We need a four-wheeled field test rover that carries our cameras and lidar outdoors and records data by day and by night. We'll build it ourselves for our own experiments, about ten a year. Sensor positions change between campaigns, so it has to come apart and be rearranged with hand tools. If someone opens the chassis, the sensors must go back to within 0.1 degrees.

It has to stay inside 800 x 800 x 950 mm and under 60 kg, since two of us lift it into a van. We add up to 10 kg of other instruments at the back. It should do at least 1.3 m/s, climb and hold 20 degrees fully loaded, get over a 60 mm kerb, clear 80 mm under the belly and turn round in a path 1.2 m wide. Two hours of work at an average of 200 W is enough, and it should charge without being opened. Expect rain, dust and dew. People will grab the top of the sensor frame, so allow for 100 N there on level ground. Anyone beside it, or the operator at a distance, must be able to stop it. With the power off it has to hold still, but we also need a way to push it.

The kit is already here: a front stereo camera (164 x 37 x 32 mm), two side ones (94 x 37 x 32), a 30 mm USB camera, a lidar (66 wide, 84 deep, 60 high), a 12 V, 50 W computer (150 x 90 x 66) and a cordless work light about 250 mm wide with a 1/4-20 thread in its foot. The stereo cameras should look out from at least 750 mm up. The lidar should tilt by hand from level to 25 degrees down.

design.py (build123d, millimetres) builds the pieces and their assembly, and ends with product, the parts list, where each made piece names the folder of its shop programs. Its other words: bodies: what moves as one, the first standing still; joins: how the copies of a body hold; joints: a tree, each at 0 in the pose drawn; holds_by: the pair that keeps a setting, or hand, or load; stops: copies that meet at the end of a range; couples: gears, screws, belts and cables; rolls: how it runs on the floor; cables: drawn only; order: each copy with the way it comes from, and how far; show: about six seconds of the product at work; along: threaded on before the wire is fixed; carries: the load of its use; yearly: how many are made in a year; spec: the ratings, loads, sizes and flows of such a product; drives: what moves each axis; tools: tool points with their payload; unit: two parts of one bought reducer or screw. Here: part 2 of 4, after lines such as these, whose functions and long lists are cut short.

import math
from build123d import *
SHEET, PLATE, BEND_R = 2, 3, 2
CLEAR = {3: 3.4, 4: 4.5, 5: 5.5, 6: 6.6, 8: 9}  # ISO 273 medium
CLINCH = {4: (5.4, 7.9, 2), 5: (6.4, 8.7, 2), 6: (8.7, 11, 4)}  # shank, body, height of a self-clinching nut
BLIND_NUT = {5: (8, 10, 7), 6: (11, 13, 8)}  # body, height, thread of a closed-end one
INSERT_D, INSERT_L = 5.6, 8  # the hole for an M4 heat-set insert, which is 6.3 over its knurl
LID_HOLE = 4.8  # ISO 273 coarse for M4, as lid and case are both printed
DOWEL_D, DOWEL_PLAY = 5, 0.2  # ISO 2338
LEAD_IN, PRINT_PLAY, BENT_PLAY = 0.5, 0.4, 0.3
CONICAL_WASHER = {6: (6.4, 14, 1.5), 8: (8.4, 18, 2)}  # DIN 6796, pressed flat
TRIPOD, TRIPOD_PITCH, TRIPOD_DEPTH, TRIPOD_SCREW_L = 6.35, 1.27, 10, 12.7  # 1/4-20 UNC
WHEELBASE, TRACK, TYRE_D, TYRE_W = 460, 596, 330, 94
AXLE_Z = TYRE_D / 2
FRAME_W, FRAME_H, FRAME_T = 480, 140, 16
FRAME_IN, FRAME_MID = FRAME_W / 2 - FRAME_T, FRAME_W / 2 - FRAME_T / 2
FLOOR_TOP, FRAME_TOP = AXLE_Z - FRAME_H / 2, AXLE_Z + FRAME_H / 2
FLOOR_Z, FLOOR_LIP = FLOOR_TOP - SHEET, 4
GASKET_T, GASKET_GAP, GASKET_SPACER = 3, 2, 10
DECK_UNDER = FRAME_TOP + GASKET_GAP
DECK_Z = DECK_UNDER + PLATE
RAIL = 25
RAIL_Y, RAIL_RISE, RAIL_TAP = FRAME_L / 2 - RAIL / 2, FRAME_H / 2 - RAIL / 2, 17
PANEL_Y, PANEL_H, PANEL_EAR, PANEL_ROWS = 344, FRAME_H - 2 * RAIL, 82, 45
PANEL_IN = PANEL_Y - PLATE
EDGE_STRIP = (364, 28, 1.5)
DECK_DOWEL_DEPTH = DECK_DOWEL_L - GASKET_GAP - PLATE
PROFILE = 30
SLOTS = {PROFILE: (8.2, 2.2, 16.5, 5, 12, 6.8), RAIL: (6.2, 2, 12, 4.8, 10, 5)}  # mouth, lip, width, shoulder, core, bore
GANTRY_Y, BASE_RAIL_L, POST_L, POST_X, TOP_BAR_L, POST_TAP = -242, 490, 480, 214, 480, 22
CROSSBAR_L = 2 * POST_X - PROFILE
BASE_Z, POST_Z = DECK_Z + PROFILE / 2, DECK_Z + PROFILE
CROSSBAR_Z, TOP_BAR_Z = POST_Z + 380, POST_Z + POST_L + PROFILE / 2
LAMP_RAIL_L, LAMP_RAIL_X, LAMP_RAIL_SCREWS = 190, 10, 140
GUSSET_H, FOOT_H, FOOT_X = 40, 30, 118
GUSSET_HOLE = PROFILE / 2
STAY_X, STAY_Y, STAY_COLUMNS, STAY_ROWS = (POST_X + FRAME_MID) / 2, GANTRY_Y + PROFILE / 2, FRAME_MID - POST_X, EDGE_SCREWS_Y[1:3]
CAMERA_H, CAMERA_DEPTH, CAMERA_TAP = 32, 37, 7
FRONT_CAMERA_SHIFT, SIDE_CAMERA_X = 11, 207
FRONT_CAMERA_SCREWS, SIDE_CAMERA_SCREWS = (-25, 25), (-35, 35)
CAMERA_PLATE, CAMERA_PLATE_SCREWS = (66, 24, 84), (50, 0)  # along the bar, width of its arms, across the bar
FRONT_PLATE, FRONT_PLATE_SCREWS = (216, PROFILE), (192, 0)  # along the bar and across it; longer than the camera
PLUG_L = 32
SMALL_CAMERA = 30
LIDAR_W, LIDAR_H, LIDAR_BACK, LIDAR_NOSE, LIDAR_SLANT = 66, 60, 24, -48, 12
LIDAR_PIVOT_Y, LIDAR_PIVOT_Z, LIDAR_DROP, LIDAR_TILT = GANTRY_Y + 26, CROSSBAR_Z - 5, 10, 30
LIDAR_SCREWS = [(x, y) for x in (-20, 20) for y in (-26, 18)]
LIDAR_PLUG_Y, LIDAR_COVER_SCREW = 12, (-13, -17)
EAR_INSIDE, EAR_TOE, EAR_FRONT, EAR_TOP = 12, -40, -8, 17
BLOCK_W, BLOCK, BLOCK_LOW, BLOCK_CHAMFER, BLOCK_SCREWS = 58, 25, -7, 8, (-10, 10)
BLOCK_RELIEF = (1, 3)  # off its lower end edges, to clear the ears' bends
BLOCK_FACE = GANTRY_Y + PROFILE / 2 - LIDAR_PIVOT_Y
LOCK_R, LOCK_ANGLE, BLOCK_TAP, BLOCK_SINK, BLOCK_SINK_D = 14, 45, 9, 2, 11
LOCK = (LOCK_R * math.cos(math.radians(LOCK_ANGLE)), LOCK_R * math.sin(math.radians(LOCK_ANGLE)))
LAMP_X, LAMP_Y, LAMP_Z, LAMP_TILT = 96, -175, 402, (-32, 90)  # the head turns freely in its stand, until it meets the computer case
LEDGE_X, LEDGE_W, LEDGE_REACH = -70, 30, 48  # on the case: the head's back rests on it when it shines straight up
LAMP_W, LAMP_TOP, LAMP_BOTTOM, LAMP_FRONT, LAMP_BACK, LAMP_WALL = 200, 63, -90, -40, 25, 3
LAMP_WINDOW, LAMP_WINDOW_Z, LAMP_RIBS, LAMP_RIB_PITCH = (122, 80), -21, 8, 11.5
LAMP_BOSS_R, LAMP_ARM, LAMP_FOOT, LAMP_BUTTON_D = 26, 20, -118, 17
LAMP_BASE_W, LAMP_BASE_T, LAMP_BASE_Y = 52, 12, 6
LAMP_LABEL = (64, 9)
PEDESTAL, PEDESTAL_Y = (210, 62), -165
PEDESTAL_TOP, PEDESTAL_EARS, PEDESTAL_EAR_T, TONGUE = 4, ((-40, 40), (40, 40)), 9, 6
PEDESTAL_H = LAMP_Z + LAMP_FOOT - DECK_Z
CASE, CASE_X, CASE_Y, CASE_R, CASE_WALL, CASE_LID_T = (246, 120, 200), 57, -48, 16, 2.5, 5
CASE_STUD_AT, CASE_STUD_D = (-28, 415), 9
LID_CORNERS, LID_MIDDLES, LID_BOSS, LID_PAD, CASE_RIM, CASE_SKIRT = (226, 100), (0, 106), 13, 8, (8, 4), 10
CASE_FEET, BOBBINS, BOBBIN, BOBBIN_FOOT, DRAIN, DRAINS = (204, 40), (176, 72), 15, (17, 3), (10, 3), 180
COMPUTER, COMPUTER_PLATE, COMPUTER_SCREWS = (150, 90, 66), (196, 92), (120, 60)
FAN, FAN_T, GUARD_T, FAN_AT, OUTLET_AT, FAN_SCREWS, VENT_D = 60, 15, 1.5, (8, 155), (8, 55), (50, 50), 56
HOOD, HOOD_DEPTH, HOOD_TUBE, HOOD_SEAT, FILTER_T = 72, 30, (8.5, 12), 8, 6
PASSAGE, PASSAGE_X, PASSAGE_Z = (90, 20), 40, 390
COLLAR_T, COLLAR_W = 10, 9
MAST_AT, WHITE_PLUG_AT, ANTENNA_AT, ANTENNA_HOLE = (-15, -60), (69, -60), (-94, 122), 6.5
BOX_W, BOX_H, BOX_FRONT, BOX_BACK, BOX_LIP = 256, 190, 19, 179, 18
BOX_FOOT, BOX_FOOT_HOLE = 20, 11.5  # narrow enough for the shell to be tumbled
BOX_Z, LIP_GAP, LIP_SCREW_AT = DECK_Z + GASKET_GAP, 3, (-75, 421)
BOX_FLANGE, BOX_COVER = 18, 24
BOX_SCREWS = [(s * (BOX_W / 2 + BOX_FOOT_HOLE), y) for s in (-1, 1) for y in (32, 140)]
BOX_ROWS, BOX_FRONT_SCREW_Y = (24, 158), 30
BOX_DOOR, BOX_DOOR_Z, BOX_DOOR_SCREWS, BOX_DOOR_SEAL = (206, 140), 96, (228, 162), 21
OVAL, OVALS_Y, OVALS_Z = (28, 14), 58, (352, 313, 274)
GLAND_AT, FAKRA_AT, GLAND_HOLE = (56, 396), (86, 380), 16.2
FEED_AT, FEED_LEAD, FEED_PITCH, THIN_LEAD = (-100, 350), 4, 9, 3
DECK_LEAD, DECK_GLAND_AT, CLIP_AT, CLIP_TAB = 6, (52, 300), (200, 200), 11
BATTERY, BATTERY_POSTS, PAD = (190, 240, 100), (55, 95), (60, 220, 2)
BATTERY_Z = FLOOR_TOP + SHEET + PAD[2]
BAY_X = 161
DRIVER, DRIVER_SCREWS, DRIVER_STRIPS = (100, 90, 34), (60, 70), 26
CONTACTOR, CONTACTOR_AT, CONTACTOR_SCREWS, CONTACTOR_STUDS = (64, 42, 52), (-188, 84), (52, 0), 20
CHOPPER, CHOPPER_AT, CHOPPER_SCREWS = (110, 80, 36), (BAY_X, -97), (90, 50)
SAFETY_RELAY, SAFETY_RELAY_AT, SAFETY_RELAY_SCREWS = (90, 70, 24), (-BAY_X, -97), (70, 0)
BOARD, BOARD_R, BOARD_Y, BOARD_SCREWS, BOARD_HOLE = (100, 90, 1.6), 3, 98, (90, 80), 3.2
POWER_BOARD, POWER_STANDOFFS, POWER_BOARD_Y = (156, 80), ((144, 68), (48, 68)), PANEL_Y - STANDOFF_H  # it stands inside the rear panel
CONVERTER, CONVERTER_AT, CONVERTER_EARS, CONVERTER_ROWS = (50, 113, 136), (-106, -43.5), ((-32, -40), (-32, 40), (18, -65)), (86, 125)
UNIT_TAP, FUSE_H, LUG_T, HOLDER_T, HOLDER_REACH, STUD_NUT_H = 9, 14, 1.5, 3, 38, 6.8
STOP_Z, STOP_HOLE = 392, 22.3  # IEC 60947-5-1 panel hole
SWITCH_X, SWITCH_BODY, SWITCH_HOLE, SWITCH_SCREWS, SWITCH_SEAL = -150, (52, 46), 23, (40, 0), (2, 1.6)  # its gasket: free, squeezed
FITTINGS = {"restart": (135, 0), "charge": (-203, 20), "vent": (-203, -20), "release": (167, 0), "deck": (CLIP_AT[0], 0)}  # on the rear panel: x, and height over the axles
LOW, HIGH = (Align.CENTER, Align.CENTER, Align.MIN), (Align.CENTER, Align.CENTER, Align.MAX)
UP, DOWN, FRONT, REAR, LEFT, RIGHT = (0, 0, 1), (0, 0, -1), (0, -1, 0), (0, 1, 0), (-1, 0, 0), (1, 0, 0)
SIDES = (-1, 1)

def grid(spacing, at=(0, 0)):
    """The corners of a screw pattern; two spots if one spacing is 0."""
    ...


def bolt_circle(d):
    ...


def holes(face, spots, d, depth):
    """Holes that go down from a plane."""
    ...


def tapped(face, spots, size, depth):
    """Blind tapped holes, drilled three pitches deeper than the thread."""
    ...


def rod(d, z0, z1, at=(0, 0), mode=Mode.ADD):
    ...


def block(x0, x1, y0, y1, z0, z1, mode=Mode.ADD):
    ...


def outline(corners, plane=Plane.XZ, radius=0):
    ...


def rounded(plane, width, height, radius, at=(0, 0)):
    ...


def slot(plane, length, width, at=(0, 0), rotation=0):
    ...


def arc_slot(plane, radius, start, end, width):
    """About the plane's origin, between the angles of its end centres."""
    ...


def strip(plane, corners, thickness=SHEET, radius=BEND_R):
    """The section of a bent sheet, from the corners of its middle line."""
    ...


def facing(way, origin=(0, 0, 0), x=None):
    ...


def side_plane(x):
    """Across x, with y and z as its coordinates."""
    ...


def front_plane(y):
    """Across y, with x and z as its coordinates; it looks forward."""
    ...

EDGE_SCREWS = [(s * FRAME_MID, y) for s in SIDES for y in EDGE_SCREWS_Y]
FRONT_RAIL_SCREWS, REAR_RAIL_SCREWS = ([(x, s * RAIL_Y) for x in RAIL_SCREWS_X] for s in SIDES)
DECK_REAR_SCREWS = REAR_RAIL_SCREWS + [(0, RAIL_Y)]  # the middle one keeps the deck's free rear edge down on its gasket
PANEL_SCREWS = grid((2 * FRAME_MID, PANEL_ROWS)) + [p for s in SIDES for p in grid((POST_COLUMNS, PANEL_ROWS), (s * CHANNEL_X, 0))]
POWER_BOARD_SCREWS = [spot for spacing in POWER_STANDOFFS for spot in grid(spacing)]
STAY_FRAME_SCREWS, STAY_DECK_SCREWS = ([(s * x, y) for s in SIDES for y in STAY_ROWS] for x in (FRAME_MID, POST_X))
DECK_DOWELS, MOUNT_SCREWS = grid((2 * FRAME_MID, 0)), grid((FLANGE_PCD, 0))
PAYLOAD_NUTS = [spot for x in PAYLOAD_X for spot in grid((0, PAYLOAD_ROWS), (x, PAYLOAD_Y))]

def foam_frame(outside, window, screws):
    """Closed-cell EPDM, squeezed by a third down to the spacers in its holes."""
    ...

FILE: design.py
def make_lidar_block():
    """Behind the crossbar, about the lidar's pivot"""
    back, top = BLOCK_FACE + BLOCK, BLOCK_LOW + BLOCK
    with BuildPart() as part:
        extrude(outline([(BLOCK_FACE, BLOCK_LOW), (back - BLOCK_CHAMFER, BLOCK_LOW), (back, BLOCK_LOW + BLOCK_CHAMFER), (back, top), (BLOCK_FACE, top)], Plane.YZ), BLOCK_W / 2, both=True)
        holes(front_plane(BLOCK_FACE), [(x, CROSSBAR_Z - LIDAR_PIVOT_Z) for x in BLOCK_SCREWS], CLEAR[6], BLOCK)
        holes(front_plane(back - BLOCK_SINK), [(x, CROSSBAR_Z - LIDAR_PIVOT_Z) for x in BLOCK_SCREWS], BLOCK_SINK_D, BLOCK_SINK)
        for s in SIDES:
            x = s * BLOCK_W / 2
            extrude(outline([(x - s * BLOCK_RELIEF[0], BLOCK_LOW), (x, BLOCK_LOW), (x, BLOCK_LOW + BLOCK_RELIEF[1])]), 2 * BLOCK, both=True, mode=Mode.SUBTRACT)
            end = facing((s, 0, 0), (x, 0, 0))
            tapped(end, [(0, 0)], 5, BLOCK_TAP)
            tapped(end, [(LOCK[0], s * LOCK[1])], 4, BLOCK_TAP)
    return part.part


def make_left_lidar_ear():
    """Its foot lies on the lidar, in slots that let it be set against the block; it rises behind the crossbar"""
    side, base = (BLOCK_W + SHEET) / 2, -LIDAR_DROP - SHEET / 2
    with BuildPart() as ear:
        extrude(strip(front_plane(LIDAR_BACK), [(EAR_INSIDE, base), (side, base), (side, EAR_TOP)]), LIDAR_BACK - EAR_FRONT)
        block(EAR_INSIDE, side - 4, EAR_TOE, 0, -LIDAR_DROP - SHEET, -LIDAR_DROP)
        extrude(outline([(EAR_FRONT, 3), (0, EAR_TOP), (EAR_FRONT, EAR_TOP)], Plane.YZ), BLOCK_W, both=True, mode=Mode.SUBTRACT)
        extrude(arc_slot(Plane.YZ, LOCK_R, LOCK_ANGLE - LIDAR_TILT + 1, LOCK_ANGLE - 1, CLEAR[4]), BLOCK_W, both=True, mode=Mode.SUBTRACT)
        holes(side_plane(BLOCK_W), [(0, 0)], 5.2, BLOCK_W)
        for spot in LIDAR_SCREWS[2:]:
            extrude(slot(Plane.XY.offset(-LIDAR_DROP), CLEAR[3] + 1, CLEAR[3], spot), -SHEET, mode=Mode.SUBTRACT)
    return ear.part


def make_right_lidar_ear():
    with BuildPart() as ear:
        add(make_left_lidar_ear())
        mirror(about=Plane.YZ, mode=Mode.REPLACE)
    return ear.part


# ---------------------------------------------------------------- sensors

LIDAR_TOP = -LIDAR_DROP - SHEET
LIDAR_FACE = Plane(origin=(0, LIDAR_NOSE - LIDAR_SLANT / 2, LIDAR_TOP - LIDAR_H / 2), x_dir=RIGHT, z_dir=(0, -LIDAR_H, LIDAR_SLANT))


def make_stereo_camera(size, screws):
    """It stands on z = 0 and looks along -y. It is fixed by M4 holes in its base, not by a tripod socket."""
    width, baseline = size
    front = front_plane(-CAMERA_DEPTH / 2)
    with BuildPart() as camera:
        extrude(rounded(front, width, CAMERA_H, 7, (0, CAMERA_H / 2)), -CAMERA_DEPTH)
        fillet(camera.faces().sort_by(Axis.Y)[0].edges(), 2)
        lenses = grid((baseline, 0), (0, CAMERA_H / 2))
        holes(front, lenses, 23, 1)
        holes(front, lenses, 15, 3.5)
        with Locations(*[front.location * Pos(x, z, -9) for x, z in lenses]):
            Sphere(8)
        holes(facing(DOWN), [(x, -y) for x, y in screws], 4, CAMERA_TAP)
    return camera.part


def make_camera_plug():
    """FAKRA Z, along z."""
    with BuildPart() as plug:
        extrude(rounded(Plane.XY, 12, 13, 4), PLUG_L - 8)
        block(-3, 3, 6, 8.5, 2, 15)
        rod(6, 0, PLUG_L)
    return plug.part


def make_small_camera():
    half = SMALL_CAMERA / 2
    with BuildPart() as camera:
        extrude(rounded(front_plane(-half + 3), SMALL_CAMERA, SMALL_CAMERA, 2), -SMALL_CAMERA)
        with Locations(front_plane(-half + 3)):
            Cylinder(9, 12, align=LOW)
        holes(front_plane(-half - 9), [(0, 0)], 11, 2)
        for s in SIDES:
            holes(facing((s, 0, 0), (s * half, 0, 0)), [(0, 0)], TRIPOD, TRIPOD_DEPTH)
    return camera.part


def lidar_window():
    return rounded(LIDAR_FACE, 51, 48, 3, (0, -2))


def make_lidar():
    w = LIDAR_W / 2
    plan = lambda nose, facet, z: outline([(w, LIDAR_BACK), (-w, LIDAR_BACK), (-w, nose + facet), (3 - w, nose), (w - 3, nose), (w, nose + facet)], Plane.XY.offset(z))
    with BuildPart() as lidar:
        loft([plan(LIDAR_NOSE, 5, LIDAR_TOP), plan(LIDAR_NOSE - LIDAR_SLANT, 22, LIDAR_TOP - LIDAR_H)], ruled=True)
        extrude(lidar_window(), -2, mode=Mode.SUBTRACT)
        rod(12, LIDAR_TOP - LIDAR_H - 14, LIDAR_TOP - LIDAR_H, (0, LIDAR_PLUG_Y))  # M12 plug
        rod(16, LIDAR_TOP - LIDAR_H - 12, LIDAR_TOP - LIDAR_H - 3, (0, LIDAR_PLUG_Y))  # its coupling ring
        for s in SIDES:
            wall = facing((s, 0, 0), (s * w, *LIDAR_COVER_SCREW))
            holes(wall, [(0, 0)], 6.5, 1.5)
            with Locations(wall.offset(-1.5)):
                Cylinder(2.6, 1.5, align=LOW)  # screw of its cover
        holes(Plane.XY.offset(LIDAR_TOP), LIDAR_SCREWS, 3, 7)
    return lidar.part


def make_lidar_window():
    with BuildPart() as window:
        extrude(lidar_window(), -2)
    return window.part


# ---------------------------------------------------------------- work light

LAMP_CONE = ((LAMP_FRONT + 3, *LAMP_WINDOW), (LAMP_FRONT + 17, 52, 50), (LAMP_FRONT + 27, 22, 22))
LAMP_BUTTON = Plane(origin=(-52, LAMP_FRONT + 6, 46), x_dir=RIGHT, z_dir=(0, -3, 1))
LAMP_BAY, LAMP_LATCH = (-38, 38, 2, LAMP_BACK + 10, -72, 28), (-15, 15, 10, 16, 27, 31)
LED_Y, LED_BOARD, LED_BOARD_T = LAMP_CONE[-1][0], 28, 1.5
SINK_W, SINK_T, SINK_BOTTOM, SINK_TOP, LAMP_DRIVER_TOP = 80, 11, -56, 14, 40
SINK_Y = LED_Y + LED_BOARD_T
LED_SEAT = (-LED_BOARD / 2, LED_BOARD / 2, LED_Y, SINK_Y, LAMP_WINDOW_Z - LED_BOARD / 2, LAMP_WINDOW_Z + LED_BOARD / 2)
LAMP_ROOM = (-SINK_W / 2, SINK_W / 2, SINK_Y, SINK_Y + SINK_T, SINK_BOTTOM, LAMP_DRIVER_TOP)


def lamp_section(y, inset, top, bottom):
    w = LAMP_W / 2 - inset
    half = [(w - 7, bottom), (w, bottom + 9), (w, top - 26 + inset), (w - 17 + inset / 2, top)]
    return outline(half + [(-x, z) for x, z in reversed(half)], front_plane(y), 5)


def lamp_cone(inset):
    return [rounded(front_plane(y), w - 2 * inset, h - 2 * inset, 3, (0, LAMP_WINDOW_Z)) for y, w, h in LAMP_CONE]


def lamp_lens():
    """Its rim lies behind the bezel."""
    return rounded(front_plane(LAMP_FRONT + 3), LAMP_WINDOW[0] + 4, LAMP_WINDOW[1] + 4, 5, (0, LAMP_WINDOW_Z))


def make_lamp_head():
    face, (w, h) = front_plane(LAMP_FRONT), LAMP_WINDOW
    with BuildPart() as head:
        loft([lamp_section(LAMP_FRONT, 18, 30, LAMP_BOTTOM + 14), lamp_section(LAMP_FRONT + 10, 5, LAMP_TOP - 5, LAMP_BOTTOM + 3), lamp_section(LAMP_FRONT + 19, 0, LAMP_TOP, LAMP_BOTTOM),
              lamp_section(LAMP_BACK - 14, 0, LAMP_TOP, LAMP_BOTTOM), lamp_section(LAMP_BACK, 8, LAMP_TOP - 10, LAMP_BOTTOM + 8)], ruled=True)
        extrude(lamp_section(LAMP_FRONT + 20, LAMP_WALL, LAMP_TOP - LAMP_WALL, LAMP_BOTTOM + LAMP_WALL), LAMP_BACK - LAMP_FRONT - 35, dir=REAR, mode=Mode.SUBTRACT)  # hollow
        block(-SINK_W / 2 - LAMP_WALL, SINK_W / 2 + LAMP_WALL, LAMP_FRONT + 19, LAMP_BACK - 14, LAMP_BAY[4] - LAMP_WALL, LAMP_DRIVER_TOP + LAMP_WALL)  # walls round heat sink and battery
        extrude(rounded(face, w + 14, h + 13, 9, (0, LAMP_WINDOW_Z)), 2)  # bezel
        for x, z in grid((w - 14, h - 12), (0, LAMP_WINDOW_Z)):
            extrude(rounded(face, 26, 23, 8, (x, z)), 5)  # corner guards
        extrude(rounded(face.offset(5), w, h, 5, (0, LAMP_WINDOW_Z)), -8, mode=Mode.SUBTRACT)
        extrude(lamp_lens(), 2, mode=Mode.SUBTRACT)
        loft(lamp_cone(0), ruled=True, mode=Mode.SUBTRACT)
        label = (0, LAMP_WINDOW_Z - h / 2 - 9)
        extrude(rounded(face.offset(2), LAMP_LABEL[0] + 5, LAMP_LABEL[1] + 5, 4, label), -5)  # frame of the label
        extrude(rounded(face.offset(3), *LAMP_LABEL, 2, label), -4, mode=Mode.SUBTRACT)
        holes(LAMP_BUTTON.offset(4), [(0, 0)], LAMP_BUTTON_D, 8)
        for s in SIDES:
            for i in range(LAMP_RIBS):
                z = LAMP_WINDOW_Z + (i - (LAMP_RIBS - 1) / 2) * LAMP_RIB_PITCH
                extrude(outline([(s * 77, LAMP_FRONT - 1), (s * 77, LAMP_FRONT + 5), (s * 97, LAMP_FRONT + 18), (s * 102, LAMP_FRONT + 18), (s * 102, LAMP_FRONT - 1)], Plane.XY.offset(z)), 2.5, both=True, mode=Mode.SUBTRACT)
            extrude(outline([(s * 46, LAMP_BOTTOM + 8), (s * 50, LAMP_BOTTOM - 10), (s * 74, LAMP_BOTTOM - 10), (s * 80, LAMP_BOTTOM + 8)], front_plane(LAMP_FRONT + 17), 2), 8, both=True)  # feet
            with Locations(facing((s, 0, 0), (s * LAMP_W / 2, 0, 0))):
                Cylinder(12, 12, align=LOW)  # trunnion
        for room in (LAMP_BAY, LAMP_LATCH, LED_SEAT, LAMP_ROOM):
            block(*room, mode=Mode.SUBTRACT)
    return head.part


def make_lamp_lens():
    with BuildPart() as lens:
        extrude(lamp_lens(), 2)
    return lens.part


def make_lamp_reflector():
    with BuildPart() as reflector:
        loft(lamp_cone(0), ruled=True)
        loft(lamp_cone(2), ruled=True, mode=Mode.SUBTRACT)
    return reflector.part


def make_lamp_emitter():
    with BuildPart() as emitter:
        block(*LED_SEAT)
        with Locations(front_plane(LED_Y).location * Pos(0, LAMP_WINDOW_Z)):
            Cylinder(8.5, 4, align=LOW)
    return emitter.part


def make_lamp_heat_sink():
    """Behind the LED's board"""
    with BuildPart() as sink:
        block(*LAMP_ROOM[:5], SINK_TOP)
        for x in range(3 - SINK_W // 2, SINK_W // 2 - 3, 7):
            block(x, x + 4, SINK_Y + 3, SINK_Y + SINK_T, SINK_BOTTOM, SINK_TOP, Mode.SUBTRACT)
    return sink.part


def make_lamp_driver():
    """Above the heat sink, with the battery's contacts on its back"""
    with BuildPart() as board:
        block(*LAMP_ROOM[:3], SINK_Y + BOARD[2], SINK_TOP, LAMP_DRIVER_TOP)
        for x in (-30, -10, 10, 30):
            block(x - 4, x + 4, SINK_Y, SINK_Y + SINK_T, SINK_TOP + 2, LAMP_DRIVER_TOP - 8)
    return board.part


def make_lamp_button():
    with BuildPart() as button:
        with Locations(LAMP_BUTTON.offset(-4)):
            Cylinder(LAMP_BUTTON_D / 2, 5.5, align=LOW)
        holes(LAMP_BUTTON.offset(1.5), [(0, 0)], 7, 0.6)
    return button.part


def make_lamp_battery():
    """It latches into the head's back"""
    with BuildPart() as battery:
        block(*LAMP_BAY)
        fillet(battery.faces().sort_by(Axis.Y)[-1].edges(), 5)
        block(*LAMP_LATCH)
    return battery.part


def make_lamp_stand():
    inner, outer = LAMP_W / 2, LAMP_W / 2 + LAMP_ARM
    with BuildPart() as stand:
        extrude(rounded(Plane.XY.offset(LAMP_FOOT), 2 * outer, LAMP_BASE_W, 5, (0, LAMP_BASE_Y)), LAMP_BASE_T)
        for s in SIDES:
            extrude(rounded(Plane.XY.offset(LAMP_FOOT + 1), LAMP_ARM - 4, 40, 4, (s * (outer - LAMP_ARM / 2 + 1), 0)), -LAMP_FOOT - 1)
            extrude(rounded(Plane.XY.offset(LAMP_FOOT + 1), LAMP_ARM - 2, 42, 4, (s * (outer - LAMP_ARM / 2 + 1), 0)), 46)
            boss = facing((s, 0, 0), (s * inner, 0, 0))
            cap = [(0, 0), (LAMP_BOSS_R, 0), (LAMP_BOSS_R, LAMP_ARM - 1), (LAMP_BOSS_R - 4, LAMP_ARM + 4), (16, LAMP_ARM + 4), (14, LAMP_ARM + 1), (11, LAMP_ARM + 1), (8, LAMP_ARM + 6), (0, LAMP_ARM + 6)]
            revolve(outline([(s * (inner + z), r) for r, z in cap]), Axis.X)
            holes(boss.offset(12.1), [(0, 0)], 24.1, 12.1)
        with Locations((-90, -18, LAMP_FOOT + 6)):
            Sphere(4)  # screw head
        holes(facing(DOWN, (0, 0, LAMP_FOOT)), [(0, 0)], TRIPOD, TRIPOD_DEPTH)
    return stand.part


def make_lamp_pedestal():
    """Hollow from below. Its tongue lies in the lamp rail's slot, two ears are screwed to the deck, and a rib keeps the lamp's stand from swivelling"""
    length, width = PEDESTAL
    heel = LAMP_Y + LAMP_BASE_Y + LAMP_BASE_W / 2 - PEDESTAL_Y + PRINT_PLAY
    with BuildPart() as pedestal:
        extrude(rounded(Plane.XY, length, width, 6), PEDESTAL_H)
        half = SLOTS[PROFILE][0] / 2 - PRINT_PLAY
        block(6 - length / 2, 4, -width / 2 - TONGUE, 0, PROFILE / 2 - half, PROFILE / 2 + half)
        for x, y in PEDESTAL_EARS:
            extrude(rounded(Plane.XY, 18, 28, 5, (x, y - 5)), PEDESTAL_EAR_T)
        block(8 - length / 2, length / 2 - 8, heel, heel + 4, PEDESTAL_H, PEDESTAL_H + 4)
        for s in SIDES:
            extrude(rounded(Plane.XY, length / 2 - 17, width - 6, 3, (s * (length / 4 + 5.5), 0)), PEDESTAL_H - PEDESTAL_TOP, mode=Mode.SUBTRACT)
        extrude(rounded(Plane.XY, 22, width - 6, 3), PEDESTAL_H - PEDESTAL_TOP, mode=Mode.SUBTRACT)
        holes(Plane.XY.offset(PEDESTAL_EAR_T), PEDESTAL_EARS, 6, PEDESTAL_EAR_T)
        holes(Plane.XY.offset(PEDESTAL_H), [(0, LAMP_Y - PEDESTAL_Y)], 7, PEDESTAL_TOP)
    return pedestal.part


# ---------------------------------------------------------------- computer case and electronics box

LID_SCREWS = grid(LID_CORNERS) + grid(LID_MIDDLES)
BOX_BACK_SCREWS = [spot for spacing in (BOX_DOOR_SCREWS, (0, BOX_DOOR_SCREWS[1]), (BOX_DOOR_SCREWS[0], 0)) for spot in grid(spacing)]  # about the door's middle
BOX_MIDDLE, BOX_DOOR_FACE = (BOX_FRONT + BOX_BACK) / 2, BOX_BACK + GASKET_GAP


def case_rim():
    """The land of the lid's gasket, with the bosses of its screws."""
    length, width, _ = CASE
    with BuildSketch() as sketch:
        RectangleRounded(length, width, CASE_R)
        RectangleRounded(length - 2 * CASE_RIM[0], width - 2 * CASE_RIM[0], CASE_R - CASE_RIM[0], mode=Mode.SUBTRACT)
        with Locations(*LID_SCREWS):
            Circle(LID_BOSS / 2)
    return sketch.sketch


def make_computer_case():
    """The fan blows filtered air in above the tyres' tops, which keeps dust out of case and box; it leaves below."""
    length, width, height = CASE
    with BuildPart() as case:
        extrude(rounded(Plane.XY, length, width, CASE_R), height)
        for s in SIDES:
            for x in (-length / 2 + 22, -length / 2 + 34, length / 2 - 34, length / 2 - 22):
                extrude(rounded(Plane.XY, 6, 5, 2, (x, -width / 2 + 0.5)), height - 6)  # bumper ribs
            extrude(rounded(Plane.XY, 5, 8, 2, (s * (length / 2 - 0.5), -width / 2 + 26)), height - 6)
        stud = front_plane(-width / 2).shift_origin((CASE_STUD_AT[0] - CASE_X, -width / 2, CASE_STUD_AT[1] - DECK_Z))
        with Locations(stud):
            Cone(CASE_STUD_D / 2, CASE_STUD_D / 2 - 1, 4, align=LOW)
        holes(stud.offset(4), [(0, 0)], 3, 1.5)
        tip, top = LAMP_Y + LEDGE_REACH - CASE_Y, LAMP_Z - LAMP_BACK - DECK_Z
        extrude(outline([(1 - width / 2, top), (tip, top), (tip, top - 3), (1 - width / 2, top - 28)], side_plane(LAMP_X + LEDGE_X - CASE_X)), LEDGE_W / 2, both=True)
        extrude(rounded(Plane.XY.offset(CASE_WALL), length - 2 * CASE_WALL, width - 2 * CASE_WALL, CASE_R - CASE_WALL), height, mode=Mode.SUBTRACT)
        extrude(Pos(0, 0, height) * case_rim(), -CASE_RIM[1])
        for spot in LID_SCREWS:
            rod(LID_BOSS, height - 16, height, spot)
        holes(Plane.XY.offset(height), LID_SCREWS, INSERT_D, INSERT_L + 3)
        holes(Plane.XY.offset(CASE_WALL), grid(CASE_FEET), CLEAR[5], CASE_WALL)
        holes(Plane.XY.offset(CASE_WALL), grid(BOBBINS), CLEAR[4], CASE_WALL)
        back, end = front_plane(width / 2), side_plane(length / 2)
        extrude(slot(back, *PASSAGE, (PASSAGE_X - CASE_X, PASSAGE_Z - DECK_Z)), CASE_WALL, mode=Mode.SUBTRACT)
        for s in SIDES:
            extrude(rounded(back, *DRAIN, 1, (s * DRAINS / 2, CASE_WALL + DRAIN[1] / 2)), CASE_WALL, mode=Mode.SUBTRACT)  # drains
        for spot in (FAN_AT, OUTLET_AT):
            with BuildSketch(end), Locations(spot):
                Circle(VENT_D / 2)
                for angle in (0, 90):
                    Rectangle(VENT_D, CASE_WALL, rotation=angle, mode=Mode.SUBTRACT)
            extrude(amount=-CASE_WALL, mode=Mode.SUBTRACT)
            holes(end, grid(FAN_SCREWS, spot), CLEAR[4], CASE_WALL)
    return case.part


def make_case_lid():
    length, width, _ = CASE
    with BuildPart() as lid:
        extrude(rounded(Plane.XY, length, width, CASE_R), CASE_LID_T)
        chamfer(lid.faces().sort_by(Axis.Z)[-1].edges(), 3)
        skirt = (length - 36, width - 2 * (CASE_RIM[0] + PRINT_PLAY))
        extrude(rounded(Plane.XY, *skirt, 8), -CASE_SKIRT)  # it locates the lid
        holes(Plane.XY, grid(LID_MIDDLES), LID_BOSS + 2 * PRINT_PLAY, CASE_SKIRT)
        bay = (skirt[0] - CASE_WALL) / 4
        for i in range(4):
            extrude(rounded(Plane.XY.offset(CASE_LID_T - PLATE), bay - CASE_WALL, skirt[1] - 2 * CASE_WALL, 13, ((i - 1.5) * bay, 0)), -CASE_LID_T - CASE_SKIRT, mode=Mode.SUBTRACT)  # ribs between
        for spot in LID_SCREWS:
            rod(LID_PAD, -GASKET_GAP, 0, spot)  # the gasket is squeezed down to these pads
        face = Plane.XY.offset(CASE_LID_T)
        holes(face, LID_SCREWS, LID_HOLE, CASE_LID_T + GASKET_GAP)
        holes(face, [(x - CASE_X, y - CASE_Y) for x, y in (MAST_AT, WHITE_PLUG_AT)], ANTENNA_HOLE, CASE_LID_T)
    return lid.part


def make_lid_gasket():
    """Closed-cell EPDM, squeezed by a third"""
    with BuildPart() as gasket:
        extrude(case_rim(), GASKET_T)
        holes(Plane.XY.offset(GASKET_T), LID_SCREWS, LID_PAD, GASKET_T)
    return gasket.part


def make_vent_hood():
    """Open only downward, which is -y; the shoulders of its four tubes hold a filter mat against the case"""
    inside, room = HOOD - 2 * CASE_WALL, HOOD_DEPTH - CASE_WALL
    with BuildPart() as hood:
        extrude(rounded(Plane.XY, HOOD, HOOD, 5), HOOD_DEPTH)
        chamfer(hood.faces().sort_by(Axis.Z)[-1].edges(), 1.5)
        extrude(rounded(Plane.XY, inside, inside, 2.5), room, mode=Mode.SUBTRACT)
        block(2.5 - inside / 2, inside / 2 - 2.5, -HOOD, 0, FILTER_T, room, Mode.SUBTRACT)
        for spot in grid(FAN_SCREWS):
            rod(HOOD_TUBE[0], 0, FILTER_T, spot)
            rod(HOOD_TUBE[1], FILTER_T, room, spot)
        holes(Plane.XY.offset(HOOD_DEPTH), grid(FAN_SCREWS), HOOD_TUBE[0], HOOD_DEPTH - HOOD_SEAT)
        holes(Plane.XY.offset(HOOD_SEAT), grid(FAN_SCREWS), CLEAR[4], HOOD_SEAT)
    return hood.part


def make_filter_mat():
    """Under a hood"""
    with BuildPart() as mat:
        extrude(rounded(Plane.XY, HOOD - 2 * CASE_WALL, HOOD - 2 * CASE_WALL, 2.5), FILTER_T)
        holes(Plane.XY.offset(FILTER_T), grid(FAN_SCREWS), HOOD_TUBE[0], FILTER_T)
    return mat.part


def make_passage_collar():
    """Closed-cell EPDM round the cable passage, squeezed by three tenths between box and case"""
    inside = [size + 4 for size in PASSAGE]
    with BuildPart() as collar:
        extrude(slot(Plane.XY, *[size + 2 * COLLAR_W for size in inside]), COLLAR_T)
        extrude(slot(Plane.XY, *inside), COLLAR_T, mode=Mode.SUBTRACT)
    return collar.part


def make_computer_plate():
    """On four rubber mounts"""
    with BuildPart() as plate:
        extrude(rounded(Plane.XY, *COMPUTER_PLATE, 6), SHEET)
        extrude(rounded(Plane.XY, 96, 56, 8), SHEET, mode=Mode.SUBTRACT)
        holes(Plane.XY.offset(SHEET), grid(BOBBINS) + grid(COMPUTER_SCREWS), CLEAR[4], SHEET)
    return plate.part


def make_box_shell():
    """Top, sides and feet of the electronics box, with a drip lip at the front."""
    side, top, lip = (BOX_W - SHEET) / 2, BOX_H - SHEET / 2, BOX_FRONT - LIP_GAP - SHEET / 2
    half = [(side, top), (side, SHEET / 2), (side + BOX_FOOT, SHEET / 2)]
    with BuildPart() as shell:
        extrude(strip(front_plane(BOX_BACK), [(-x, z) for x, z in reversed(half)] + half), BOX_BACK - BOX_FRONT)
        extrude(strip(Plane.YZ, [(BOX_FRONT, top), (lip, top), (lip, BOX_H - BOX_LIP)]), BOX_W / 2 - 6, both=True)
        holes(front_plane(lip - SHEET / 2), [(LIP_SCREW_AT[0], LIP_SCREW_AT[1] - BOX_Z)], CLEAR[4], SHEET)
        holes(Plane.XY.offset(SHEET), BOX_SCREWS, CLEAR[5], SHEET)
        holes(side_plane(BOX_W / 2), [(BOX_FRONT_SCREW_Y, z) for z in BOX_ROWS], CLEAR[4], BOX_W)
        wall = side_plane(SHEET - BOX_W / 2)
        holes(wall, [(y, z - BOX_Z) for y, z in (GLAND_AT, FAKRA_AT)], GLAND_HOLE, SHEET)
        for z in OVALS_Z:
            extrude(slot(wall, *OVAL, (OVALS_Y, z - BOX_Z)), -SHEET, mode=Mode.SUBTRACT)
        holes(side_plane(BOX_W / 2), [(DECK_GLAND_AT[0], DECK_GLAND_AT[1] - BOX_Z)], GLAND_HOLE, SHEET)
        holes(Plane.XY.offset(BOX_H), [ANTENNA_AT], ANTENNA_HOLE, SHEET)
    return shell.part


def make_box_front():
    side, face, wall = BOX_W / 2 - 1.5 * SHEET - BENT_PLAY, BOX_FRONT + SHEET / 2, front_plane(BOX_FRONT)
    with BuildPart() as front:
        extrude(strip(Plane.XY, [(-side, BOX_FRONT + BOX_FLANGE), (-side, face), (side, face), (side, BOX_FRONT + BOX_FLANGE)]), BOX_H - SHEET - BEND_R)
        block(4 - side, side - 4, BOX_FRONT, BOX_FRONT + SHEET, 0, BOX_H - SHEET - BENT_PLAY)  # up to the roof
        holes(side_plane(BOX_W / 2), [(BOX_FRONT_SCREW_Y, z) for z in BOX_ROWS], CLINCH[4][0], BOX_W)
        holes(wall, [(LIP_SCREW_AT[0], LIP_SCREW_AT[1] - BOX_Z)], CLINCH[4][0], SHEET)
        extrude(slot(wall, *PASSAGE, (PASSAGE_X, PASSAGE_Z - BOX_Z)), -SHEET, mode=Mode.SUBTRACT)
        extrude(slot(wall, *OVAL, (FEED_AT[0], FEED_AT[1] - BOX_Z)), -SHEET, mode=Mode.SUBTRACT)
    return front.part


def make_box_frame():
    """TIG-welded all round into the shell's rear end, as the land of the back's gasket"""
    with BuildPart() as frame:
        with BuildSketch() as sketch:
            Rectangle(BOX_W - 2 * SHEET, BOX_H - SHEET, align=(Align.CENTER, Align.MIN))
            fillet(sketch.vertices().group_by(Axis.Y)[-1], BEND_R)
            with Locations((0, BOX_DOOR_Z)):
                RectangleRounded(*BOX_DOOR, 4, mode=Mode.SUBTRACT)
        extrude(amount=SHEET)
        holes(Plane.XY.offset(SHEET), [(x, BOX_DOOR_Z + z) for x, z in BOX_BACK_SCREWS], CLINCH[5][0], SHEET)
    return frame.part


def make_box_back():
    side, face = (BOX_W + SHEET) / 2 + BENT_PLAY, BOX_DOOR_FACE + SHEET / 2
    with BuildPart() as back:
        extrude(strip(Plane.XY.offset(SHEET + BEND_R), [(-side, face - BOX_COVER), (-side, face), (side, face), (side, face - BOX_COVER)]), BOX_H - SHEET - BEND_R)
        holes(front_plane(BOX_DOOR_FACE), [(x, BOX_DOOR_Z + z) for x, z in BOX_BACK_SCREWS], CLEAR[5], SHEET)
        holes(front_plane(BOX_DOOR_FACE), [(0, STOP_Z - BOX_Z)], STOP_HOLE, SHEET)
    return back.part


def make_back_gasket():
    """Self-adhesive, on the box's frame"""
    return foam_frame([size + 2 * BOX_DOOR_SEAL for size in BOX_DOOR], BOX_DOOR, BOX_BACK_SCREWS)


def make_box_gasket():
    """Between the box and the deck"""
    depth = BOX_BACK - BOX_FRONT
    return foam_frame((BOX_W + 2 * BOX_FOOT - SHEET, depth + 10), (BOX_W - 14, depth - 14), [(x, y - BOX_MIDDLE) for x, y in BOX_SCREWS])

# ---------------------------------------------------------------- electrics but for converter, antennas and fittings


def make_board(size, screws):
    with BuildPart() as board:
        extrude(rounded(Plane.XY, *size, BOARD_R), BOARD[2])
        holes(Plane.XY.offset(BOARD[2]), screws, BOARD_HOLE, BOARD[2])
    return board.part


def make_power_board():
    return make_board(POWER_BOARD, POWER_BOARD_SCREWS)


def make_control_board():
    return make_board(BOARD[:2], grid(BOARD_SCREWS))


def make_unit(size, ears=(), sockets=()):
    """A cased unit with mounting ears, and sockets on its top."""
    with BuildPart() as unit:
        extrude(rounded(Plane.XY, *size[:2], 4), size[2])
        chamfer(unit.faces().sort_by(Axis.Z)[-1].edges(), 1.5)
        for x, y in sockets:
            block(x - 5, x + 5, y - 5, y + 5, size[2], size[2] + 4)
        for x, y in ears:
            across = abs(x) > size[0] / 2
            extrude(slot(Plane.XY, 28, 14, (x - math.copysign(7, x) * across, y - math.copysign(7, y) * (not across)), 90 * (not across)), SHEET)
            rod(CLEAR[4], 0, SHEET, (x, y), Mode.SUBTRACT)
    return unit.part


COMPUTER_PORTS = [(PASSAGE_X - CASE_X + 12 * (i - 2.5), 0) for i in range(6)] + [(MAST_AT[0] - CASE_X + 8, -30), (60, FAN_AT[0] + 18)]
ROUTER_PORTS = [(x, 0) for x in (-42, -14, 14, 42)]
RECEIVER_PORTS = [(x, 0) for x in (-20, 20)]  # antenna; supply and contacts
TERMINAL_PORTS = [(12 * (i - 2.5), 0) for i in range(6)]


def make_computer():
    with BuildPart() as computer:
        add(make_unit(COMPUTER, sockets=COMPUTER_PORTS))
        holes(facing(DOWN), grid(COMPUTER_SCREWS), 4, UNIT_TAP)
        for i in range(13):
            x = (i - 6) * 10
            block(x - 3, x + 3, -COMPUTER[1], 8 - COMPUTER[1] / 2, 12, COMPUTER[2], Mode.SUBTRACT)  # fins
    return computer.part


def make_fan():
    """Frame, struts and hub, without blades"""
    with BuildPart() as fan:
        extrude(rounded(Plane.XY, FAN, FAN, 4), -FAN_T)
        holes(Plane.XY, [(0, 0)], FAN - 3, FAN_T)
        holes(Plane.XY, grid(FAN_SCREWS), 4.3, FAN_T)
        with PolarLocations(0, 2, 45, 180):
            Box(FAN, 3, 2, align=HIGH)
        rod(25, 1 - FAN_T, 0)
    return fan.part


def make_fan_guard():
    """Wire rings on a cross, drawn flat"""
    with BuildPart() as guard:
        with BuildSketch():
            for r in range(FAN // 2 - 1, 0, -6):
                Circle(r)
                Circle(r - GUARD_T, mode=Mode.SUBTRACT)
            for angle in (45, 135):
                Rectangle(math.hypot(*FAN_SCREWS), GUARD_T, rotation=angle)
            with Locations(*grid(FAN_SCREWS)):
                Circle(4)
                Circle(CLEAR[4] / 2, mode=Mode.SUBTRACT)
        extrude(amount=-GUARD_T)
    return guard.part


def make_converter():
    width, depth, height = CONVERTER
    with BuildPart() as converter:
        add(make_unit(CONVERTER, CONVERTER_EARS))
        for z in CONVERTER_ROWS:
            block(3 - width / 2, width / 2 - 3, -depth / 2 - 3, 0, z - 7, z + 7)  # terminal rows
            holes(front_plane(-depth / 2 - 3), [(12 * (i - 1.5), z) for i in range(4)], 6.5, 2)
        for z in range(20, 110, 10):
            block(width / 2 - 1, width, -40, 40, z, z + 4, Mode.SUBTRACT)  # cooling ribs
    return converter.part


def make_terminal_screw():
    with BuildPart() as head:
        rod(6, 0, 2.5)
        block(-3, 3, -0.5, 0.5, 1.5, 2.5, Mode.SUBTRACT)
    return head.part


def make_driver_sink():
    width, depth, height = DRIVER
    with BuildPart() as sink:
        Box(width - 16, depth, UNIT_TAP + 2, align=LOW)
        for s in SIDES:
            block(s * (width / 2 - 11), s * (width / 2 - 8), -depth / 2, depth / 2, 0, height)
            for i in range(12):
                y = (i - 5.5) * 8
                block(s * (width / 2 - 9), s * width / 2, y - 1, y + 1, 0, height)
        holes(facing(DOWN), grid(DRIVER_SCREWS), 4, UNIT_TAP)
    return sink.part


def make_driver_board():
    width, depth, _ = DRIVER
    z = UNIT_TAP + 2
    with BuildPart() as board:
        block(12 - width / 2, width / 2 - 12, -depth / 2, depth / 2, z, z + 2)
        for s in SIDES:
            block(s * (DRIVER_STRIPS - 7), s * (DRIVER_STRIPS + 7), 3 - depth / 2, depth / 2 - 3, z, z + 15)  # power and signal terminals
            rod(18, z, z + 22, (0, s * 26))
        rod(16, z, z + 18)
    return board.part


def make_contactor():
    width, depth, height = CONTACTOR
    with BuildPart() as contactor:
        extrude(rounded(Plane.XY, width, depth, 6), UNIT_TAP + 2)
        rod(depth - 2, 0, height)
        for spot in grid((CONTACTOR_STUDS, 0)):
            rod(9, height, height + 8, spot)
        block(-5, 5, -18, -10, height, height + 4)  # socket of coil and mirror contact
        holes(facing(DOWN), grid(CONTACTOR_SCREWS), 4, UNIT_TAP)
    return contactor.part


def make_chopper():
    """Its resistor is potted in a finned block, which passes the heat on to the floor plate."""
    width, depth, height = CHOPPER
    with BuildPart() as chopper:
        add(make_unit(CHOPPER, sockets=[(0, 0)]))
        for x, _ in [spot for pitch in range(28, width - 8, 16) for spot in grid((pitch, 0))]:
            block(x - 2.5, x + 2.5, -depth, depth, height / 2, height, Mode.SUBTRACT)
        holes(facing(DOWN), grid(CHOPPER_SCREWS), 4, UNIT_TAP)
    return chopper.part


def make_safety_relay():
    with BuildPart() as relay:
        add(make_unit(SAFETY_RELAY, sockets=[(0, 0)]))
        holes(facing(DOWN), grid(SAFETY_RELAY_SCREWS), 4, UNIT_TAP)
    return relay.part


def make_battery():
    with BuildPart() as battery:
        extrude(rounded(Plane.XY, *BATTERY[:2], 8), BATTERY[2])
        chamfer(battery.faces().sort_by(Axis.Z)[-1].edges(), 3)
        for s in SIDES:
            rod(16, BATTERY[2], BATTERY[2] + 4, (s * BATTERY_POSTS[0], BATTERY_POSTS[1]))
        holes(Plane.XY.offset(BATTERY[2] + 4), grid((2 * BATTERY_POSTS[0], 0), (0, BATTERY_POSTS[1])), 6, 13)
    return battery.part


def make_terminal_fuse():
    with BuildPart() as fuse:
        extrude(rounded(Plane.XY, 21, 21, 3), FUSE_H)
        rod(8.4, 0, FUSE_H, mode=Mode.SUBTRACT)
    return fuse.part


FUSE_TOP = HOLDER_T + FUSE_H + LUG_T
STUD_TOP = FUSE_TOP + CONICAL_WASHER[8][2] + STUD_NUT_H + 2


def make_fuse_holder():
    """A copper bar on the battery's post. Its steel stud is moulded in, insulated from it, so that the current has to pass the fuse."""
    with BuildPart() as holder:
        extrude(slot(Plane.XY, HOLDER_REACH + 22, 22, (HOLDER_REACH / 2, 0)), HOLDER_T)
        rod(6.4, 0, HOLDER_T, mode=Mode.SUBTRACT)
        rod(20, -5, 0, (HOLDER_REACH, 0))
        rod(8, 0, STUD_TOP, (HOLDER_REACH, 0))
    return holder.part


def make_terminal_cap(across, high):
    """It grips a hexagon."""
    with BuildPart() as cap:
        rod(across + 5, 0, high + 1.5)
        chamfer(cap.edges().sort_by(Axis.Z)[-1], 1)
        extrude(hexagon(0, across - 0.3), high, mode=Mode.SUBTRACT)
    return cap.part


def make_cable_lug(d):
    with BuildPart() as part:
        extrude(slot(Plane.XY, 23, d + 7, (4, 0)), LUG_T)
        with Locations(side_plane(12).location * Pos(0, 4)):
            Cylinder(4, 12, align=LOW)
        rod(d + 0.4, 0, LUG_T, mode=Mode.SUBTRACT)
    return part.part


def make_main_switch():
    """z = 0 lies on its gasket, inside the panel."""
    with BuildPart() as switch:
        extrude(rounded(Plane.XY, *SWITCH_BODY, 6), -32)
        rod(SWITCH_HOLE - 1, 0, 10)
        block(-10, 10, -3, 3, 10, 26)
        for spot in grid((28, 0)):
            rod(9, -46, -32, spot)
        holes(Plane.XY, grid(SWITCH_SCREWS), 4, UNIT_TAP)
    return switch.part


def make_fitting(corners):
    """A round panel fitting from its half section: z = 0 lies on the panel's outside."""
    with BuildPart() as fitting:
        revolve(outline(corners), Axis.Z)
    return fitting.part


STOP_BUTTON = [(0, -40), (9, -40), (9, -14), (11, -14), (11, 0), (15, 0), (15, 10), (10, 12), (10, 18), (20, 18), (20, 25), (14, 30), (0, 31)]
RESTART_BUTTON = [(0, -28), (6, -28), (6, -12), (8, -12), (8, 0), (10, 0), (9, 2), (6, 2), (6, 3.5), (0, 3.5)]
CHARGE_SOCKET = [(0, -20), (6, -20), (6, -12), (8, -12), (8, 0), (10.5, 0), (10.5, 2), (9, 2), (9, 14), (0, 14)]
RELEASE_SWITCH = [(0, -34), (6, -34), (6, -12), (8, -12), (8, 0), (10, 0), (9, 3), (0, 3)]
DECK_SOCKET = [(0, -20), (6, -20), (6, -12), (8, -12), (8, 0), (10.5, 0), (10.5, 2), (8, 2), (8, 5), (10, 5), (10, 14), (8, 14), (8, 28), (6, 30), (0, 30)]
DECK_PLUG_OUT, DECK_PLUG_RISE = 22, 28
VENT = [(4, -10), (8, -10), (8, 0), (10.5, 0), (10.5, 6), (9, 8), (0, 8), (0, 5), (4, 5)]
FAKRA_SOCKET = [(0, -16), (6, -16), (6, -10), (8, -10), (8, 0), (10, 0), (10, 3), (8, 3), (8, 20), (6, 24), (0, 24)]
GLAND = [(3.2, -8), (8, -8), (8, 0), (10.5, 0), (10.5, 3.5), (7.6, 3.5), (7.6, 5.5), (10.6, 5.5), (10.6, 19), (7.6, 25), (3.2, 25)]
SMA = 6.35  # 1/4-36 UNS
ROD_ANTENNA = [(0, -10), (SMA / 2, -10), (SMA / 2, 0), (5, 0), (5, 28), (4.5, 30), (4, 98), (2.5, 104), (0, 104)]
MAST_ANTENNA = [(0, -10), (SMA / 2, -10), (SMA / 2, 0), (9, 0), (9, 7), (14, 10), (14, 18), (7, 42), (5, 46), (4.5, 103), (3, 107), (0, 107)]
WHITE_PLUG = [(0, -10), (SMA / 2, -10), (SMA / 2, 0), (5, 0), (5, 12), (3, 20), (0, 20)]
COUPLER = [(1.5, -24), (3.5, -22), (5.5, -16), (5.5, 16), (3.5, 22), (1.5, 24)]
BUNDLE_TIE = [(8.6, -6), (10, -6), (10, 6), (8.6, 6)]


def make_release_switch():
    """Without its key."""
    with BuildPart() as switch:
        add(make_fitting(RELEASE_SWITCH))
        block(-0.8, 0.8, -3.5, 3.5, -10, 3, Mode.SUBTRACT)
    return switch.part


def make_deck_socket():
    """With its angled plug, whose lead leaves along y."""
    with BuildPart() as socket:
        add(make_fitting(DECK_SOCKET))
        with Locations(facing(REAR, (0, 0, DECK_PLUG_OUT))):
            Cone(7, 5, DECK_PLUG_RISE, align=LOW)
    return socket.part


def make_cable_clip():
    r = DECK_LEAD / 2
    with BuildPart() as clip:
        with BuildSketch(Plane.XZ):
            Rectangle(CLIP_TAB + 5, SHEET, align=(Align.MAX, Align.MIN))
            with Locations((0, r + SHEET)):
                Circle(r + SHEET)
                Circle(r, mode=Mode.SUBTRACT)
        extrude(amount=5, both=True)
        holes(Plane.XY.offset(SHEET), [(-CLIP_TAB, 0)], CLEAR[4], SHEET)
    return clip.part


def make_oval_grommet(size, bore=None, lead=None, pitch=0):
    """Open, or tight round one lead or two."""
    length, width = size
    with BuildPart() as grommet:
        extrude(slot(Plane.XY, length, width), -SHEET)
        extrude(slot(Plane.XY, length + 3, width + 3), 2)
        extrude(slot(Plane.XY.offset(-SHEET), length + 3, width + 3), -1.5)
        if bore:
            extrude(slot(Plane.XY.offset(2), *bore), -6, mode=Mode.SUBTRACT)
        if lead:
            holes(Plane.XY.offset(2), grid((pitch, 0)), lead, 6)
    return grommet.part


def make_rubber_mount():
    with BuildPart() as mount:
        rod(BOBBIN, 0, BOBBIN)
        extrude(hexagon(0, BOBBIN_FOOT[0]), BOBBIN_FOOT[1])  # steel foot, for a socket
        rod(4, -10, 0)
        holes(Plane.XY.offset(BOBBIN), [(0, 0)], 4, 7)
    return mount.part


# ---------------------------------------------------------------- fasteners

CAP_HEADS = {4: (7, 4, 3), 5: (8.5, 5, 4), 6: (10, 6, 5), TRIPOD: (9.5, 6.35, 4.8), 8: (13, 8, 6)}  # ISO 4762: across, high, key
BUTTON_HEADS = {3: (5.7, 1.65, 2), 4: (7.6, 2.2, 2.5), 5: (9.5, 2.75, 3), 6: (10.5, 3.3, 4)}  # ISO 7380
SLOT_NUT_L = {PROFILE: 16, RAIL: 14}


def hexagon(z, across):
    with BuildSketch(Plane.XY.offset(z)) as sketch:
        RegularPolygon(across / 2, 6, major_radius=False)
    return sketch.sketch


def shank(d, length):
    return [(0, -length), (d / 2 - 0.1 * d, -length), (d / 2, 0.1 * d - length), (d / 2, 0)]


def make_cap_screw(d, length):
    across, high, key = CAP_HEADS[d]
    with BuildPart() as screw:
        revolve(outline(shank(d, length) + [(across / 2, 0), (across / 2, 0.9 * high), (0.45 * across, high), (0, high)]), Axis.Z)
        extrude(hexagon(high, key), -high / 2, mode=Mode.SUBTRACT)
    return screw.part


def make_button_screw(d, length):
    across, high, key = BUTTON_HEADS[d]
    with BuildPart() as screw:
        with BuildSketch(Plane.XZ):
            with BuildLine():
                Polyline((0.7 * key, high), (0, high), *shank(d, length), (across / 2, 0), (across / 2, 0.15 * high))
                RadiusArc((across / 2, 0.15 * high), (0.7 * key, high), -0.6 * across)
            make_face()
        revolve(axis=Axis.Z)
        extrude(hexagon(high, key), -0.6 * high, mode=Mode.SUBTRACT)
    return screw.part


def make_hex_bolt(d, length):
    across, high = {6: (10, 4), 8: (13, 5.3)}[d]  # ISO 4017
    with BuildPart() as bolt:
        revolve(outline(shank(d, length) + [(0, 0)]), Axis.Z)
        extrude(hexagon(0, across), high)
    return bolt.part


def make_set_screw():
    with BuildPart() as screw:
        revolve(outline(shank(5, 10) + [(0, 0)]), Axis.Z)
        extrude(hexagon(0, 2.5), -3, mode=Mode.SUBTRACT)
    return screw.part


def make_panel_nut(d, across, high):
    with BuildPart() as nut:
        extrude(hexagon(0, across), high)
        rod(d, 0, high, mode=Mode.SUBTRACT)
    return nut.part


def make_clinch_nut(d):
    neck, body, high = CLINCH[d]
    with BuildPart() as nut:
        rod(body, 0, high)
        rod(neck, -0.9, 0)
        rod(d, -0.9, high, mode=Mode.SUBTRACT)
    return nut.part


def make_blind_nut(d):
    """Closed at its end, so that the hull stays tight without a screw in it."""
    body, high, depth = BLIND_NUT[d]
    with BuildPart() as nut:
        rod(body, 0, high)
        rod(CLINCH[d][0], -0.9, 0)
        rod(d, -0.9, depth, mode=Mode.SUBTRACT)
    return nut.part


def make_insert(d):
    """As melted in."""
    with BuildPart() as insert:
        rod(INSERT_D, -INSERT_L, 0)
        rod(d, -INSERT_L, 0, mode=Mode.SUBTRACT)
    return insert.part


def make_dowel(length):
    with BuildPart() as dowel:
        rod(DOWEL_D, 0, length)
        chamfer(dowel.edges().filter_by(GeomType.CIRCLE), LEAD_IN)
    return dowel.part


def make_slot_nut(size, d):
    """z = 0 is the profile's face; the slot runs along x. A sprung ball presses on the slot's floor and keeps the nut where it is put."""
    mouth, lip, width, shoulder, core, _ = SLOTS[size]
    depth = (size - core) / 2 - 1
    half = [(mouth / 2 - 0.2, -0.5), (mouth / 2 - 0.2, -lip), (width / 2 - 0.5, -lip), (width / 2 - 0.5, -shoulder), (width / 2 - 0.5 - (depth - shoulder), -depth)]
    with BuildPart() as nut:
        extrude(outline(half + [(-y, z) for y, z in reversed(half)], Plane.YZ), SLOT_NUT_L[size] / 2, both=True)
        holes(Plane.XY, [(0, 0)], d, depth)
        with Locations((SLOT_NUT_L[size] / 2 - 2.2, 0, 0.5 - depth)):
            Sphere(1.5)
    return nut.part


# ---------------------------------------------------------------- places


def at(origin, way=UP, x=None):
    return facing(way, origin, x).location


def on(spots, z, way=UP):
    return [at((x, y, z), way) for x, y in spots]


CORNERS = [(sx, sy) for sy in SIDES for sx in SIDES]  # the front wheel at -x is the first
STATIONS = [at((sx * FRAME_IN, sy * WHEELBASE / 2, AXLE_Z), (sx, 0, 0), (0, sx, 0)) for sx, sy in CORNERS]
FLIP = Rot(0, 180, 0)


def each(*places):
    """The same places at each of the four wheels."""
    return [station * (place if isinstance(place, Location) else Pos(0, 0, place)) for station in STATIONS for place in places]


def ring_of(d, z, flip=False):
    return [Pos(x, y, z) * (FLIP if flip else Pos()) for x, y in bolt_circle(d)]


ENDS = [at((0, s * PANEL_IN, AXLE_Z), (0, s, 0), (-s, 0, 0)) for s in SIDES]
LIDAR_AT, LAMP_AT, CASE_AT, BOX_AT = Pos(0, LIDAR_PIVOT_Y, LIDAR_PIVOT_Z), Pos(LAMP_X, LAMP_Y, LAMP_Z), Pos(CASE_X, CASE_Y, DECK_Z), Pos(0, 0, BOX_Z)
CAMERA_Z, CROSSBAR_TOP, GANTRY_FACE = TOP_BAR_Z + PROFILE / 2, CROSSBAR_Z + PROFILE / 2, GANTRY_Y - PROFILE / 2
FRONT_PLATE_AT, FRONT_CAMERA_AT = Pos(0, GANTRY_Y, CAMERA_Z), Pos(0, GANTRY_Y - FRONT_CAMERA_SHIFT, CAMERA_Z + SHEET)
CAMERA_PLATES = [Pos(s * SIDE_CAMERA_X, GANTRY_Y, CAMERA_Z) for s in SIDES]
SIDE_CAMERAS = [plate * Pos(0, 0, SHEET) * Rot(0, 0, 90 * s) for plate, s in zip(CAMERA_PLATES, SIDES)]
FRONT_CAMERA_HOLES, SIDE_CAMERA_HOLES = [(x, FRONT_CAMERA_SHIFT) for x in FRONT_CAMERA_SCREWS], [(x, 0) for x in SIDE_CAMERA_SCREWS]
COMPUTER_Z = DECK_Z + CASE_WALL + BOBBIN + SHEET
LID_Z = DECK_Z + CASE[2] + GASKET_GAP
CASE_TOP = LID_Z + CASE_LID_T
BATTERY_TOP = BATTERY_Z + BATTERY[2] + 4
GUSSET_CORNERS = [(POST_Z, 1), (CROSSBAR_Z - PROFILE / 2, -1), (CROSSBAR_TOP, 1), (TOP_BAR_Z - PROFILE / 2, -1)]
GUSSETS = [at((s * CROSSBAR_L / 2, GANTRY_Y, z), (0, 0, way), (-s, 0, 0)) for z, way in GUSSET_CORNERS for s in SIDES]
CAMERA_GUSSETS = [at((s * SMALL_CAMERA / 2, GANTRY_Y, CROSSBAR_TOP), UP, (s, 0, 0)) for s in SIDES]
FEET = [at((s * FOOT_X, GANTRY_FACE, DECK_Z), UP, FRONT) for s in SIDES]
LYING, STANDING = Pos(GUSSET_HOLE, 0, 0), at((0, 0, GUSSET_HOLE), RIGHT, UP)  # a gusset's two holes, on its outside
CLAMP_FACES = [at((LAMP_RAIL_X, GANTRY_FACE, BASE_Z), FRONT), at((LAMP_RAIL_X, GANTRY_Y + PROFILE, POST_Z))]
BLOCK_FACES = [at((x, GANTRY_Y + PROFILE / 2, CROSSBAR_Z), REAR) for x in BLOCK_SCREWS]
LYING_FACES, POST_FACES = [g * LYING for g in GUSSETS + CAMERA_GUSSETS], [g * STANDING for g in GUSSETS]
FOOT_FACES = [f * at((0, 0, GUSSET_HOLE), RIGHT) for f in FEET]
STAY_FACES = [at((x, STAY_Y, BASE_Z), REAR) for s in SIDES for x, _ in grid((STAY_COLUMNS, 0), (s * STAY_X, 0))]
PLATE_FACES = [plate * Pos(*spot) for plate in CAMERA_PLATES for spot in grid(CAMERA_PLATE_SCREWS)] + [FRONT_PLATE_AT * Pos(*spot) for spot in grid(FRONT_PLATE_SCREWS)]
BOX_WALL = -BOX_W / 2
lifted = lambda places, z: [place * Pos(0, 0, z) for place in places]
box_sides = lambda x, y, inward=1: [at((s * x, y, BOX_Z + z), (s * inward, 0, 0)) for s in SIDES for z in BOX_ROWS]
ears = lambda y, z, x: [LIDAR_AT * at((s * (BLOCK_W / 2 + SHEET + x), y, z), (s, 0, 0)) for s in SIDES]
PANEL_FITTINGS = {name: at((x, PANEL_Y, AXLE_Z + z), REAR, LEFT) for name, (x, z) in FITTINGS.items()}
BOX_FITTINGS = [at((BOX_WALL, y, z), LEFT) for y, z in (GLAND_AT, FAKRA_AT)] + [at((-BOX_WALL, *DECK_GLAND_AT), RIGHT)]
ANTENNAS = on([ANTENNA_AT], BOX_Z + BOX_H) + on([MAST_AT, WHITE_PLUG_AT], CASE_TOP)
BOX_DOOR_AT, LIP_AT = at((0, BOX_BACK, BOX_Z + BOX_DOOR_Z), REAR), at((LIP_SCREW_AT[0], BOX_FRONT, LIP_SCREW_AT[1]), FRONT)
STOP_AT, PASSAGE_AT = at((0, BOX_DOOR_FACE + SHEET, STOP_Z), REAR), at((PASSAGE_X, BOX_FRONT, PASSAGE_Z), FRONT)
pattern = lambda place, spots, z: [place * Pos(x, y, z) for x, y in spots]
flipped = lambda places: [place * FLIP for place in places]

FAN_WALL, OUTLET_WALL = (at((CASE_X + CASE[0] / 2, CASE_Y + y, DECK_Z + z), RIGHT) for y, z in (FAN_AT, OUTLET_AT))
SWITCH_AT, POWER_AT = at((SWITCH_X, PANEL_IN, AXLE_Z), REAR), at((0, POWER_BOARD_Y, AXLE_Z), FRONT)
PLUS_AT, MINUS_AT = (Pos(s * BATTERY_POSTS[0], BATTERY_POSTS[1], BATTERY_TOP) * Rot(0, 0, 90) for s in SIDES)
STUD_AT, STUD_NUT_Z, PLUS_BOLT_Z = PLUS_AT * Pos(HOLDER_REACH, 0, 0), FUSE_TOP + CONICAL_WASHER[8][2], HOLDER_T + CONICAL_WASHER[6][2]
DRIVERS = [Pos(s * BAY_X, 0, FLOOR_TOP) for s in SIDES]
OVALS = [at((BOX_WALL, OVALS_Y, z), LEFT) for z in OVALS_Z]

# The sensor leads run as one tied bundle from behind the lidar to the corner of the electronics box.
BUNDLE_FROM, BUNDLE_TO = Vector(-20, -150, 533), Vector(-160, -20, 418)
BUNDLE = Plane(origin=BUNDLE_FROM, z_dir=BUNDLE_TO - BUNDLE_FROM, x_dir=(BUNDLE_TO - BUNDLE_FROM).cross(Vector(UP)))
BUNDLE_L = (BUNDLE_TO - BUNDLE_FROM).length
STRANDS = {"lidar": (-5.6, -1.5), "coupled": (0, -8.6), "front": (7, -2.5), "side": (0.5, 2.5), "small": (4.5, 3), "white": (-1, 5.5)}

# Each fastener's place; it goes in along its own z.
# Screws in metal go in with sealing thread locker, and the seams of floor, end panels and box front get a bead of sealant; neither is drawn
PLACES = {
    "Rail end screw": [at((s * FRAME_W / 2, y, AXLE_Z + z), (s, 0, 0)) for s in SIDES for y, z in grid((2 * RAIL_Y, 2 * RAIL_RISE))],
    "Panel screw": [end * Pos(x, z, PLATE) for end in ENDS for x, z in PANEL_SCREWS],
    "Floor edge screw": on(EDGE_SCREWS, FLOOR_Z, DOWN),
    "Deck screw": on([spot for spot in EDGE_SCREWS if spot not in STAY_FRAME_SCREWS] + DECK_REAR_SCREWS, DECK_Z) + on(FRONT_RAIL_SCREWS, DECK_Z + EDGE_STRIP[2]),
    "Deck dowel": on(DECK_DOWELS, FRAME_TOP - DECK_DOWEL_DEPTH),
    "Payload nut": on(PAYLOAD_NUTS, DECK_UNDER, DOWN),
